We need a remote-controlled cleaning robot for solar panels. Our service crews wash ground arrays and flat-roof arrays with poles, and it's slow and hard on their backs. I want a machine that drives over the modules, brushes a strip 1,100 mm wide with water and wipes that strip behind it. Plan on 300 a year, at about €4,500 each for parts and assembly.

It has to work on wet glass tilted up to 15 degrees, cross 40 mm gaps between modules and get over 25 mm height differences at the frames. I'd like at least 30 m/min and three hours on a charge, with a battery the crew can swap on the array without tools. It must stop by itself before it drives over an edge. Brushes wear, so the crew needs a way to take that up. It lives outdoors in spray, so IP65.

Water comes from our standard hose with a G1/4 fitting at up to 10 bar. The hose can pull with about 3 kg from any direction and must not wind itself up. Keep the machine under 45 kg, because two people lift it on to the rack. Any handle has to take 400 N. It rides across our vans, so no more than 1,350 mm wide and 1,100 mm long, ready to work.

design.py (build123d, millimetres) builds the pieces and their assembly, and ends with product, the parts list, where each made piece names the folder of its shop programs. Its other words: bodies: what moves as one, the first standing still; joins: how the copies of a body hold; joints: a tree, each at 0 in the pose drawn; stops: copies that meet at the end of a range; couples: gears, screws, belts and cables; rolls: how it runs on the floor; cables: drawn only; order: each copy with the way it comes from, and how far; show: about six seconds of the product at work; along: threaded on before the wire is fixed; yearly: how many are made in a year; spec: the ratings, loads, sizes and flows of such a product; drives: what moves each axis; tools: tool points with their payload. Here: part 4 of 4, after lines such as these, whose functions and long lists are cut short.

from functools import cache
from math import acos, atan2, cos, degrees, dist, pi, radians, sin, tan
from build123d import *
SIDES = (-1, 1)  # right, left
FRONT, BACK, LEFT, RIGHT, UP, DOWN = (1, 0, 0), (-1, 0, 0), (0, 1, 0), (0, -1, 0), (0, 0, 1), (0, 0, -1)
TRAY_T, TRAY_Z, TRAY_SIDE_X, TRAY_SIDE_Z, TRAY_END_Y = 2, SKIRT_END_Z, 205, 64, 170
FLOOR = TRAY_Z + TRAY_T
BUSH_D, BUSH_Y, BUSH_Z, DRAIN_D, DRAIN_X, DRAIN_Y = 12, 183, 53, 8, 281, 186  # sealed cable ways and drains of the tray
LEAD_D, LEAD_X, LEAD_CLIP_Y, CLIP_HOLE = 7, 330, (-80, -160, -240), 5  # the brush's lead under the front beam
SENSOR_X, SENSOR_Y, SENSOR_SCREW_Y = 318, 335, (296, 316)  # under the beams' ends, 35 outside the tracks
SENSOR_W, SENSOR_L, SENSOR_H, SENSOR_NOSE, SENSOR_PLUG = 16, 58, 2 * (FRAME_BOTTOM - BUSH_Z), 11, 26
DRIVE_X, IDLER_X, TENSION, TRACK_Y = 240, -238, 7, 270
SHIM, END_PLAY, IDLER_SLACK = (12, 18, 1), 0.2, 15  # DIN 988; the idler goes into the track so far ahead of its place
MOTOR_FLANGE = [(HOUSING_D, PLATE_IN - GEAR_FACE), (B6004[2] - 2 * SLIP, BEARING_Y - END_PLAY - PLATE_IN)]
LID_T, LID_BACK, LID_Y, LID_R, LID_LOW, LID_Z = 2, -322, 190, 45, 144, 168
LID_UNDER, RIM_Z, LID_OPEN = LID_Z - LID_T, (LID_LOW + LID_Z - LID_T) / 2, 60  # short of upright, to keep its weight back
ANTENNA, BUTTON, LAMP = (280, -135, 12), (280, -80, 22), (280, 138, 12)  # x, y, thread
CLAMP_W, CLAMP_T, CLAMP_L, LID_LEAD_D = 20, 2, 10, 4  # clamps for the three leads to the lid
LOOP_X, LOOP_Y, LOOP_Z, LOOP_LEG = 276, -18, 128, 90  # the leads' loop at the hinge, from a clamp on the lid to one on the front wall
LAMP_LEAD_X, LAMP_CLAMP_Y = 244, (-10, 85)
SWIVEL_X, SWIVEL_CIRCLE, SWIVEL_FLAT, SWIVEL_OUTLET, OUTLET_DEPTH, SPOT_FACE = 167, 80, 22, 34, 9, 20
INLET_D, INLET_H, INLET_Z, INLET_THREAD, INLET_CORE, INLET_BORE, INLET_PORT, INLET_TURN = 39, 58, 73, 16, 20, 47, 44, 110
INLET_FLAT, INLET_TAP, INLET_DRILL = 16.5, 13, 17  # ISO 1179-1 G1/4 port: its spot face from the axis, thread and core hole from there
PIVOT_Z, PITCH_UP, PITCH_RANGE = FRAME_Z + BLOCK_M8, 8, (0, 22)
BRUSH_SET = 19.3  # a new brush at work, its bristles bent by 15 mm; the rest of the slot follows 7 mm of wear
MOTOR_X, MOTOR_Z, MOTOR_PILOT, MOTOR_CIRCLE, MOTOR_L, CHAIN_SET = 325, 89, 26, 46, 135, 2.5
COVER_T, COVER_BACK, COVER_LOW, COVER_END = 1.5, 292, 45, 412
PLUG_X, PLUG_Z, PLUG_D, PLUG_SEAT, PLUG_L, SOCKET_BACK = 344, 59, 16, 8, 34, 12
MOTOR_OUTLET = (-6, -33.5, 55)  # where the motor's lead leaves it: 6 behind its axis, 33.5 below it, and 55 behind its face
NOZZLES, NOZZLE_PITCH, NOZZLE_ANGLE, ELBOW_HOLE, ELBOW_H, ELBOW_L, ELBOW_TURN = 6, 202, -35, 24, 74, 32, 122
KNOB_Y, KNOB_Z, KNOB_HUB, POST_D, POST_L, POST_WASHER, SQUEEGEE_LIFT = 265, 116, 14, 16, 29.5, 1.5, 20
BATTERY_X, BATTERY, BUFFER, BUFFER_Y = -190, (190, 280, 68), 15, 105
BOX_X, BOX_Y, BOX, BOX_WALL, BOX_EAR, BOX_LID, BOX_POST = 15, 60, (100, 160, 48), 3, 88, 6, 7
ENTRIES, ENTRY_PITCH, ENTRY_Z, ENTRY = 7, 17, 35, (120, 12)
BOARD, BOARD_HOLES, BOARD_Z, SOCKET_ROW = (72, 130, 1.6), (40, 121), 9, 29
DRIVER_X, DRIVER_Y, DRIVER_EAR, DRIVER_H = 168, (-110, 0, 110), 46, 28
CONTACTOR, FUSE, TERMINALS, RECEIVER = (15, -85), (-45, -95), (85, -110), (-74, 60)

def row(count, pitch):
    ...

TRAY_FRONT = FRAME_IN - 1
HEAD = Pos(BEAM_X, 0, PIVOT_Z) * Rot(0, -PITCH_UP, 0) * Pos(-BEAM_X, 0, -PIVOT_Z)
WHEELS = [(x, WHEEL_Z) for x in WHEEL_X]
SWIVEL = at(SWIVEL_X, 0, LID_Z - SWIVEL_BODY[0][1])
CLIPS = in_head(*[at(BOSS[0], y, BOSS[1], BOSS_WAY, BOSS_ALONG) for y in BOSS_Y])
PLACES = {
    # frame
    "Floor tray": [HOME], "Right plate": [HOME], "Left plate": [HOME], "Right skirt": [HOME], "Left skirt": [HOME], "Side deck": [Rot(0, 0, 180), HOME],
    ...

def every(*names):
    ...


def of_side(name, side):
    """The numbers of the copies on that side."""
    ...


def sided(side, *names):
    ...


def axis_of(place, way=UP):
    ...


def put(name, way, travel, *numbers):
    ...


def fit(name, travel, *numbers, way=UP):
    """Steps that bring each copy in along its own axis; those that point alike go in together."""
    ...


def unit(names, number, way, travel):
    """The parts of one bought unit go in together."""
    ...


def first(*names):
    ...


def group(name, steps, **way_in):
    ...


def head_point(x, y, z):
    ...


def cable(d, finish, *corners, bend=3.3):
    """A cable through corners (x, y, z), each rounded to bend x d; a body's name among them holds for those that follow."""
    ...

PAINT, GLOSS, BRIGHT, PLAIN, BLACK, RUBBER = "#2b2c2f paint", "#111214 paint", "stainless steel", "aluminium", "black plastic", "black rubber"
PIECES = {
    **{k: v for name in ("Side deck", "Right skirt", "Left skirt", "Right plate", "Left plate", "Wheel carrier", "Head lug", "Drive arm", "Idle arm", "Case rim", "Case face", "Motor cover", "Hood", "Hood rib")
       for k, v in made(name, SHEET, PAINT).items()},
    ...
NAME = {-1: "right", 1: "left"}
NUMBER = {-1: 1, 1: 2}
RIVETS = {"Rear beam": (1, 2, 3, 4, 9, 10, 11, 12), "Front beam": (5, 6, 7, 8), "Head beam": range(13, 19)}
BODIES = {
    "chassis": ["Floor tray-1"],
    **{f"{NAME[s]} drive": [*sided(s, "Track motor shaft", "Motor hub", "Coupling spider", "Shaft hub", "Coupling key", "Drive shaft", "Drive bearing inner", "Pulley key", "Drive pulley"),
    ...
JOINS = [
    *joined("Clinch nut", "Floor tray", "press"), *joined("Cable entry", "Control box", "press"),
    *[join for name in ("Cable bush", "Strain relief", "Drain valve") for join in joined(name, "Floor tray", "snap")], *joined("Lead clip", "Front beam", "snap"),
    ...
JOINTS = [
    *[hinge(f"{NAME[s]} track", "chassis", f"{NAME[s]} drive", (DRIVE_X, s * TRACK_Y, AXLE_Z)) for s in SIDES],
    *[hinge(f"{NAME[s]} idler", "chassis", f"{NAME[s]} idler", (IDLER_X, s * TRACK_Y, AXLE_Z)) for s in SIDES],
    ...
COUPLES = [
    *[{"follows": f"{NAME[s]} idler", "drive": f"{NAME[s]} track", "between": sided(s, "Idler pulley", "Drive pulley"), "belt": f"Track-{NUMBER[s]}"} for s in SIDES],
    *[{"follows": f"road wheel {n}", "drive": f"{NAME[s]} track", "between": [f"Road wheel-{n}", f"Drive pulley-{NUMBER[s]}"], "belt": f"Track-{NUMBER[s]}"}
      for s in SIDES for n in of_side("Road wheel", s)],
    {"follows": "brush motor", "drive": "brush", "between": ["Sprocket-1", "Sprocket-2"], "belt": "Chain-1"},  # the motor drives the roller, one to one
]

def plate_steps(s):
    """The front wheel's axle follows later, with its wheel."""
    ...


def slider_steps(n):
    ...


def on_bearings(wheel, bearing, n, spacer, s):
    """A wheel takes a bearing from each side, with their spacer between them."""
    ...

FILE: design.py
def track_steps(s):
    n, out, inward = NUMBER[s], (0, s, 0), (0, -s, 0)
    *wheels, front = of_side("Road wheel", s)

    def here(name, travel, way=UP):
        return fit(name, travel, *of_side(name, s), way=way)

    return [
        *group(f"{NAME[s]} motor", [first(*sided(s, "Track motor", "Track motor shaft")), put("Motor hub", out, 20, n), *fit("Set screw", 12, n + 4), put("Coupling spider", out, 15, n),
                                    put("Motor flange", out, 40, n)], path=[(0, -s * (MOTOR_FLANGE[1][1] + 0.5), 0), (0, 0, 140)]),
        *group(f"{NAME[s]} drive shaft", [first(f"Drive shaft-{n}"), unit(("Drive bearing outer", "Drive bearing inner"), n, inward, 30), put("Coupling key", FRONT, 10, n),
                                          put("Shaft hub", inward, 20, n), *fit("Set screw", 12, n + 6), put("Bearing housing", out, 110, n), put("Pulley key", FRONT, 10, n)],
               **{"from": out, "travel": 40}),
        *here("Housing screw", 75), put("Drive pulley", out, 90, n), *fit("Set screw", 40, n),
        # the front wheel comes up into the pulley's waist on its axle, which is screwed on from under the tray
        *group(f"road wheel {front}", [*on_bearings("Road wheel", "Wheel bearing", front, front, s), put("Wheel axle", inward, 40, front)], **{"from": DOWN, "travel": 60}),
        *fit("Inner axle screw", 20, of_side("Inner axle screw", s)[-2]),
        *[step for k in wheels for step in group(f"road wheel {k}", on_bearings("Road wheel", "Wheel bearing", k, k, s), **{"from": out, "travel": 40})],
        *here("Wheel shim", 5), *fit("Wheel carrier", 40, n, way=out), *here("Outer axle screw", 20),
        # the track goes on slack; the idler follows ahead of its place, where it passes the guide rib with 11 mm of belt to spare, and is drawn back
        put("Track", out, 90, n),
        *group(f"{NAME[s]} idler", [*on_bearings("Idler pulley", "Idler bearing", n, 2 * len(WHEELS) + n, s), put("Idler axle", inward, 85, n), put("Idler spacer", out, 40, n)],
               path=[(IDLER_SLACK, 0, 0), (0, s * 110, 0)]),
        *slider_steps(n), *fit("Idler screw", 20, n), put("Jack nut", UP, 95, n), *fit("Jack screw", 85, n),
        *group(f"{NAME[s]} skirt", [first(f"{NAME[s].title()} skirt-1"), unit(("Flange housing", "Flange ring"), n, inward, 20),
                                    *group(f"{NAME[s]} bolt plate", [first(f"Bolt plate-{n}"), *here("Flange bolt", 30)], **{"from": inward, "travel": 30})], **{"from": out, "travel": 40}),
        *here("Block bolt", 50), *fit("Block nut", 15, n), *here("Front block bolt", 50), *here("Tie washer", 5), *here("Tie bolt", 25),
        *slider_steps(n + 2), *fit("Idler screw", 20, n + 2), put("Jack nut", out, 20, n + 2), *fit("Jack screw", 85, n + 2),
        *fit("Side deck", 10, n), *here("Deck screw", 15), *here("Handle foot", 10), *here("Handle", 20), *here("Handle screw", 20),
    ]


HEAD_UP, HEAD_BACKWARD = axis_of(HEAD), axis_of(HEAD, BACK)


def beam_steps(name, ends, sensor_screws):
    return [first(f"{name}-1"), *fit("End block", 45, *ends), *fit("Rivet nut", 15, *RIVETS[name]), *fit("Sensor rivet nut", 15, *sensor_screws),
            *fit("Edge sensor", 10, *ends), *fit("Sensor screw", 30, *sensor_screws)]


LID_STEPS = [
    first("Lid top-1"), put("Lid rim", DOWN, 30, 1), put("Lid rim", DOWN, 30, 2), put("Hinge bar", DOWN, 30), put("Lid gasket", DOWN, 30), *fit("Lead clamp", 30, 2, 3, 4),
    *group("swivel", [first("Swivel body-1"), unit(("Swivel bearing outer", "Swivel bearing inner"), 1, DOWN, 10),
                      *group("spindle", [first("Swivel spindle-1"), unit(("Swivel bearing outer", "Swivel bearing inner"), 2, DOWN, 60), *fit("Swivel O-ring", 50, way=DOWN)],
                             **{"from": UP, "travel": 60}),
                      *fit("Spindle washer", 10), *fit("Spindle screw", 15), *fit("Swivel head", 20), *fit("Outlet fitting", 12)], **{"from": UP, "travel": 20}),
    *fit("Swivel screw", 12), unit(("Latch body", "Latch spindle"), 1, UP, 30), *fit("Antenna", 20), *fit("Power and stop button", 25), *fit("Status lamp", 20),
    *fit("Large panel nut", 25), *fit("Small panel nut", 20), put("Latch cam", DOWN, 10), *fit("Cam screw", 12),
    *[unit(("Hinge base", "Hinge leaf"), n, FRONT, 10) for n in (1, 2)], *fit("Hinge screw", 15, 1, 2, 3, 4),
]

HOOD_STEPS = [
    first("Hood-1"), put("Hood rib", RIGHT, 10, 1), put("Hood rib", LEFT, 10, 2), *fit("Clip boss", 15),
    *group("spray bar", [first("Spray bar-1"), put("Bar clip", RIGHT, 400, 1, 2), put("Bar clip", LEFT, 400, 3, 4), *fit("Bar plug", 12)], **{"from": axis_of(CLIPS[0]), "travel": 40}),
    *fit("Clip screw", 12), *fit("Nozzle", 8), *fit("Hood elbow", 30),
]

HEAD_STEPS = [
    first("Head beam-1"), put("Head lug", HEAD_BACKWARD, 10), put("Socket tab", HEAD_BACKWARD, 10), *fit("Head block", 30), *fit("Rivet nut", 15, *RIVETS["Head beam"]),
    *group("hood", HOOD_STEPS, **{"from": HEAD_UP, "travel": 30}), *fit("Hood washer", 5), *fit("Hood screw", 15, 1, 2, 3, 4),
]

BRUSH_STEPS = [
    *group("roller", [first("Brush roller-1"), *fit("Brush hub", 40), *fit("Drive stub", 45), *fit("Idle stub", 45), *fit("Cross screw", 100)],
           path=[[45 * v for v in axis_of(HEAD, DOWN)], (200, 0, 0)]),
    *group("drive arm", [first("Drive arm-1"), unit(("Flange housing", "Flange ring"), 3, LEFT, 20), *fit("Unit screw", 15, 1, 2), put("Skid", LEFT, 20, 1), *fit("Skid screw", 15, 1, 2),
                         unit(("Brush motor", "Brush motor shaft"), 1, LEFT, 40), *fit("Motor screw", 20)], **{"from": RIGHT, "travel": 160}),
    *group("idle arm", [first("Idle arm-1"), put("Skid", RIGHT, 10, 2), *fit("Skid screw", 15, 3, 4)], **{"from": LEFT, "travel": 45}),
    *fit("Arm washer", 5), *fit("Arm screw", 25), unit(("Flange housing", "Flange ring"), 4, LEFT, 35), *fit("Unit screw", 15, 3, 4), *fit("Ring screw", 10, 3, 4),
    *fit("Sprocket key", 8, way=FRONT), *fit("Sprocket", 25), *fit("Set screw", 12, 3, 4), {"put": ["Chain-1"], "in_place": "wound"},  # closed with its connecting link
    *group("chain case", [first("Case face-1"), put("Case rim", LEFT, 10), *fit("Case screw", 45), put("Case spacer", LEFT, 45)], **{"from": RIGHT, "travel": 45}),
    put("Brush socket", RIGHT, 16), *fit("Socket nut", 15), *fit("Brush plug", 10), put("Motor cover", HEAD_BACKWARD, 100), *fit("Hood screw", 15, 5, 6),
]

ORDER = [
    first("Floor tray-1"), *[step for name in ("Clinch nut", "Cable bush", "Strain relief", "Drain valve", "Strap post", "Strap screw") for step in fit(name, 15)],
    *plate_steps(-1), *plate_steps(1), *fit("Tray screw", 15),
    *group("rear beam", beam_steps("Rear beam", (1, 2), (1, 2, 3, 4)), **{"from": BACK, "travel": 20}),
    *group("front beam", [*beam_steps("Front beam", (3, 4), (5, 6, 7, 8)), *fit("Lead clip", 10), *fit("Hinge rivet nut", 15)], **{"from": FRONT, "travel": 20}),
    *fit("Beam sleeve", 30, way=DOWN), *fit("Plate bolt", 50), *fit("Plate nut", 15), put("Latch keeper", FRONT, 20), *fit("Wall screw", 30),
    *fit("Post washer", 5), *fit("Squeegee post", 10), *fit("Post bolt", 50),
    *track_steps(-1), *track_steps(1),
    *[{"put": [bead], "in_place": "poured"} for bead in every("Right sealant", "Left sealant")], *fit("Lead clamp", 10, 1),  # gunned in through the hatch, and from below
    *group("control box", [first("Control box-1"), *fit("Cable entry", 10), *fit("Control board", 50), *fit("Board screw", 45), *fit("Control box lid", 10), *fit("Box screw", 15)],
           **{"from": UP, "travel": 130}),
    *[step for name in ("Motor driver", "Contactor", "Fuse holder", "Terminal block", "Receiver") for step in fit(name, 130)], *fit("Mount screw", 15),
    *fit("Battery buffer", 10), *fit("Battery", 130), *group("strap", [first("Battery strap-1"), put("Battery pad", DOWN, 10)], **{"from": UP, "travel": 130}),
    *fit("Knob washer", 60, 3, 4), *fit("Strap knob", 60), put("Battery plug", FRONT, 10),
    *group("lid", LID_STEPS, path=[(7.2, 0, 0), (0, 0, 60)]), *fit("Hinge screw", 15, 5, 6, 7, 8),  # the lid comes straight down with its latch open
    # the head's frame is hung before its motor stands in line with the lugs' screws; then the front blocks are tightened where the lugs hold them,
    # and the flange units where the drive shafts hold them
    *group("head", HEAD_STEPS, **{"from": FRONT, "travel": 80}), *fit("Pivot washer", 5), *fit("Pivot screw", 25), *fit("Clamp washer", 5), *fit("Clamp screw", 25),
    *fit("Block nut", 15, 3, 4, 5, 6), *fit("Flange washer", 20), *fit("Flange nut", 20), *fit("Ring screw", 10, 1, 2), *BRUSH_STEPS,
    *group("squeegee", [first("Squeegee backing-1"), put("Squeegee blade", FRONT, 30), put("Squeegee strip", FRONT, 10), *fit("Blade screw", 20), *fit("Blade nut", 12)],
           **{"from": BACK, "travel": 30}), *fit("Knob washer", 5, 1, 2), *fit("Star knob", 20, 1, 2),
]

# Rails
#   pack, 24 to 33.6 V, 30 A fuse: battery, plug, fuse holder, contactor (6 mm2)
#   drives, 29.6 V, 16 A rated and 32 A for seconds: contactor, terminal block, three drivers (2 x 2.5 mm2; 10 A peak for a track, 18 A for the brush)
#   control, 29.6 V, 3 A fuse in the holder: pole P (1 mm2), board J1 with its 2 A fuse, stop button on J2; it feeds brakes, contactor coil and edge sensors
#   logic, 5 V 0.5 A: converter U1; it feeds the microcontroller, tilt sensor, receiver and lamp
# Loads
#   right, brush and left motor with their Hall sensors: a driver each (3 x 1.5 mm2 and 5 signal cores), commanded from J3, J4 and J9
#   right and left brake, 0.25 A, chopped to 24 V: Q1 on J5 and Q2 on J8; contactor coil, 0.1 A: Q3 on J11
#   edge sensors: J6 and J7 in front, J10 and J14 at the rear; receiver: J13, its antenna by coax; lamp: J12
#   the stop button breaks the control rail: the contactor drops and both brakes close
# Plugs at the board, JST, one kind for each pin-out
#   supply VH 2 poles, stop button VH 3; brakes and contactor coil XH 2, edge sensors XH 3, drivers XH 4; lamp PH 2, receiver PH 4
def from_board(end, k):
    """Up from socket k of the board's rear (-1) or front (1) row, and out through the cable entry."""
    x, y = BOX_X + end * SOCKET_ROW, BOX_Y + row(ENTRIES, ENTRY_PITCH)[k]
    return (x, y, FLOOR + BOARD_Z + BOARD[2]), (x, y, FLOOR + ENTRY_Z), (BOX_X + end * (BOX[0] / 2 + 20), y, FLOOR + ENTRY_Z)


def over(start, end, z):
    """From one terminal up to z, across and down to another."""
    return start, (*start[:2], z), (*end[:2], z), end


def rising(end, k, z):
    *_, (x, y, _) = corners = from_board(end, k)
    return *corners, (x, y, z)


def to_sensor(end, side, x, z):
    """Down from z at x, out through the tray's end wall, and along under the cross beam."""
    y = side * BUSH_Y
    return (x, y, z), (x, y, BUSH_Z), (end * SENSOR_X, y, BUSH_Z), (end * SENSOR_X, side * (SENSOR_Y + SENSOR_NOSE - SENSOR_L - SENSOR_PLUG), BUSH_Z)


def terminal(unit_at, x, y, height):
    return unit_at[0] + x, unit_at[1] + y, FLOOR + height


def on_driver(k, x, y):
    return terminal((DRIVER_X, DRIVER_Y[k]), x, y, DRIVER_H)


def point_on(name, number, x, y, z):
    return tuple((PLACES[name][number - 1] * Pos(x, y, z)).position)


def from_elbow(reach):
    return point_on("Hood elbow", 1, reach, 0, ELBOW_H - 8)


def to_lid(k):
    """Lead k (-1, 0, 1) of the loop at the lid's hinge: through the clamp on the front wall, out along the hinge and back to the clamp on the lid."""
    lift, tip = CLAMP_T + LID_LEAD_D / 2, LOOP_Y + LOOP_LEG - 5 * k
    wall_x, z = TRAY_FRONT - TRAY_T - lift, LOOP_Z + k * LID_LEAD_D
    return (235, LOOP_Y - 27, z), (wall_x, LOOP_Y - 27, z), (wall_x, LOOP_Y, z), (wall_x, tip, z), "lid", *[(LOOP_X + k * LID_LEAD_D, y, LID_UNDER - lift) for y in (tip, LOOP_Y)]


UNDER_LID = LID_UNDER - CLAMP_T - LID_LEAD_D / 2
RED, GREY, WATER_BAR = "red rubber", "grey rubber", 10
SOCKET_FACE = BATTERY_X + BATTERY[0] / 2 + 6
OUTLET_Z, SOCKET_Z = SWIVEL.position.Z + SWIVEL_OUTLET, FLOOR + 50
CABLES = [
    # water tube 14 x 10
    cable(14, "clear", "lid", (SWIVEL_X + SWIVEL_FLAT + 6, 0, OUTLET_Z), (232, 0, OUTLET_Z), "head", (420, 108, 217), from_elbow(118), from_elbow(ELBOW_L - 18), bend=5),
    # power
    cable(5, RED, (SOCKET_FACE, -112.5, SOCKET_Z), (FUSE[0], -112.5, SOCKET_Z), terminal(FUSE, 0, -17.5, 26)),
    cable(5, RED, *over(terminal(FUSE, 0, 18, 26), terminal(CONTACTOR, -10, -16, 44), 104)),
    cable(5, RED, *over(terminal(CONTACTOR, 10, -16, 44), terminal(TERMINALS, -9, 0, 26), 104)),
    cable(2.5, RED, *over(terminal(FUSE, 0, 0, 26), terminal(TERMINALS, 9, 18, 26), 124)),
    cable(5, RUBBER, (SOCKET_FACE, -127.5, SOCKET_Z), (TERMINALS[0] - 9, -127.5, SOCKET_Z), terminal(TERMINALS, -9, -17.5, 26)),
    *[cable(7, RUBBER, *over(terminal(TERMINALS, 9, y, 26), on_driver(k, -20, -20), z)) for k, y, z in ((0, -21, 94), (1, -13, 102), (2, 0, 130))],
    cable(4, GREY, *rising(-1, 2, 114), (TERMINALS[0] - 9, TERMINALS[1] + 18, 114), terminal(TERMINALS, -9, 18, 26)),
    cable(4, GREY, *rising(-1, 1, 108), (CONTACTOR[0], CONTACTOR[1] + 16, 108), terminal(CONTACTOR, 0, 16, 44)),
    # motors; the brush's lead passes between the track motors and is clipped under the front beam
    *[cable(7, RUBBER, on_driver(1 + s, 20, 0), (DRIVER_X + 20, s * DRIVER_Y[2], 94), (DRIVE_X - 21, s * DRIVER_Y[2], 94)) for s in SIDES],
    # past its last clip it hangs in a slack bow; it is longest as drawn, with the head raised, and passes ahead of the edge sensor at every depth
    cable(LEAD_D, RUBBER, on_driver(1, 20, 0), (DRIVER_X + 20, 0, 96), (232, 0, 96), (272, 0, BUSH_Z), (LEAD_X, 0, BUSH_Z), (LEAD_X, LEAD_CLIP_Y[-1] - 14, BUSH_Z),
          (LEAD_X + 2, -282, 36), "head", head_point(PLUG_X + 6, -325, 43), point_on("Brush plug", 1, 0, 0, PLUG_L + 14), point_on("Brush plug", 1, 0, 0, PLUG_L)),
    # the motor's own lead lies free under it: its bend takes up the setting of the chain, and lets the socket go into its tab
    cable(LEAD_D, RUBBER, "head", point_on("Brush socket", 1, 0, 0, -SOCKET_BACK), head_point(PLUG_X, -COVER_END - 35, PLUG_Z),
          point_on("Brush motor", 1, PLUG_X - MOTOR_X, MOTOR_OUTLET[1], -MOTOR_OUTLET[2]), point_on("Brush motor", 1, *MOTOR_OUTLET[:2], -MOTOR_OUTLET[2])),
    # commands and brakes
    *[cable(4, GREY, *from_board(1, k), (120, DRIVER_Y[n] + 20, 92), (DRIVER_X - 20, DRIVER_Y[n] + 20, 92), on_driver(n, -20, 20)) for k, n in ((0, 0), (1, 1), (6, 2))],
    *[cable(4, GREY, *from_board(1, k), (125, 60 + 20 * s, 112), (160, 30 * s, 112), (195, 30 * s, 80), (DRIVE_X - 25.5, 30 * s, 80)) for k, s in ((2, -1), (5, 1))],
    # edge sensors
    *[cable(4, RUBBER, *from_board(1, k), (125, 62 + 8 * s, 120), (220, s * BUSH_Y, 120), *to_sensor(1, s, 286, 120)) for k, s in ((3, -1), (4, 1))],
    cable(4, RUBBER, *from_board(-1, 0), (-62, -30, 112), (-62, -BUSH_Y, 112), *to_sensor(-1, -1, -120, 112)),
    cable(4, RUBBER, *from_board(-1, 6), (-62, BUSH_Y, 112), *to_sensor(-1, 1, -120, 112)),
    # receiver, and the leads to the lid: 190 mm or more lie between their clamps, of which the open lid takes 95
    cable(4, GREY, *from_board(-1, 5)[:2], (RECEIVER[0], BOX_Y + 2 * ENTRY_PITCH, FLOOR + ENTRY_Z), (RECEIVER[0], RECEIVER[1] + 6, FLOOR + ENTRY_Z), terminal(RECEIVER, 0, 6, 14)),
    cable(3, RUBBER, terminal(RECEIVER, 0, -15, 14), (RECEIVER[0], RECEIVER[1] - 15, 140), (175, LOOP_Y - 27, 140), *to_lid(0),
          (LOOP_X, LOOP_Y - 14, UNDER_LID), (LOOP_X, -58, 138), (LOOP_X - 8, BUTTON[1], 138), (*ANTENNA[:2], 138), (*ANTENNA[:2], LID_Z - 12)),
    cable(LID_LEAD_D, GREY, *rising(-1, 3, 145), (175, LOOP_Y - 27, 145), *to_lid(1), (BUTTON[0], LOOP_Y - 14, UNDER_LID), (BUTTON[0], -60, 133), (*BUTTON[:2], 133), (*BUTTON[:2], LID_Z - 20)),
    cable(LID_LEAD_D, GREY, *rising(-1, 4, 137), (130, 60, 137), (190, LOOP_Y - 27, 132), *to_lid(-1), (LOOP_X - LID_LEAD_D, LOOP_Y - 25, UNDER_LID), (LAMP_LEAD_X, LOOP_Y - 25, UNDER_LID),
          (LAMP_LEAD_X, LAMP_CLAMP_Y[1] + 15, UNDER_LID), (LAMP_LEAD_X, LAMP[1], 139), (*LAMP[:2], 139), (*LAMP[:2], LID_Z - 14)),
]

product = {
    "name": "Tracked solar panel cleaning robot",
    "yearly": 300,
    "pieces": PIECES, "bodies": BODIES, "joins": JOINS, "joints": JOINTS, "couples": COUPLES,
    "stops": [*[{"joint": "brush depth", "at": end, "between": ["Head lug-1", "Clamp screw-1"]} for end in PITCH_RANGE],
              *[{"joint": "squeegee height", "at": end, "between": ["Squeegee backing-1", "Star knob-1"]} for end in (0, SQUEEGEE_LIFT)],
              {"joint": "lid", "at": LID_OPEN, "between": ["Hinge leaf-1", "Hinge base-1"]}],
    "rolls": {"along": FRONT, "wheels": [[f"road wheel {n}", wheel] for n, wheel in enumerate(every("Road wheel"), 1)], "driven_by": "road wheel 1"},  # they run on the tracks, which the pulleys drive
    "drives": [*[{"joint": f"{NAME[s]} track", "by": sided(s, "Track motor", "Track motor shaft"), "rated": 7.6, "peak": 12, "speed": 720, "brake": True} for s in SIDES],
               {"joint": "brush", "by": ["Brush motor-1", "Brush motor shaft-1"], "rated": 2.6, "peak": 6, "speed": 3000}],
    "tools": [{"on": "Swivel head-1", "at": point_on("Swivel head", 1, 0, 0, INLET_PORT), "payload_kg": 3}],  # the supply hose
    "cables": CABLES,
    "order": ORDER,
    "show": [{"move": {"brush depth": BRUSH_SET}, "seconds": 0.8},
             {"move": {"right track": 600, "left track": 600, "brush": -3240, "swivel": 90}, "seconds": 2.5, "steady": True},  # the bristles throw the dirt ahead
             {"move": {"right track": 0, "left track": 0, "brush": -5400, "swivel": -60}, "seconds": 2, "steady": True},
             {"move": {"brush depth": 0, "swivel": 0}, "seconds": 0.7}],
    "spec": {"grams": 37000,
             "volts": 29.6, "watts": 190, "run_hours": 3, "ip": 65, "use": "outdoor, wet", "size": [990, 1220, 289],  # the bay is shut by sealant and the lid's gasket, and drains one way; each electric unit in it is sealed as well
             "mates": [["Swivel head-1", "G1/4"]],
             "loads": [{"in": "Spray bar-1", "bar": WATER_BAR}, {"in": "Swivel body-1", "bar": WATER_BAR},
                       *[{"on": handle, "newtons": 400, "way": UP} for handle in every("Handle")]],
             # the water tube, among the cables, joins the first of these flows to the others
             "flows": [{"of": "water", "bar": WATER_BAR, "in": point_on("Swivel head", 1, INLET_FLAT - 3, 0, INLET_PORT), "out": point_on("Outlet fitting", 1, 0, 0, 4), "bore": 5},
                       *[{"of": "water", "bar": WATER_BAR, "in": from_elbow(ELBOW_L - 20), "out": point_on("Nozzle", n, 0, 0, 12), "bore": 4} for n in (1, NOZZLES)]]},
}
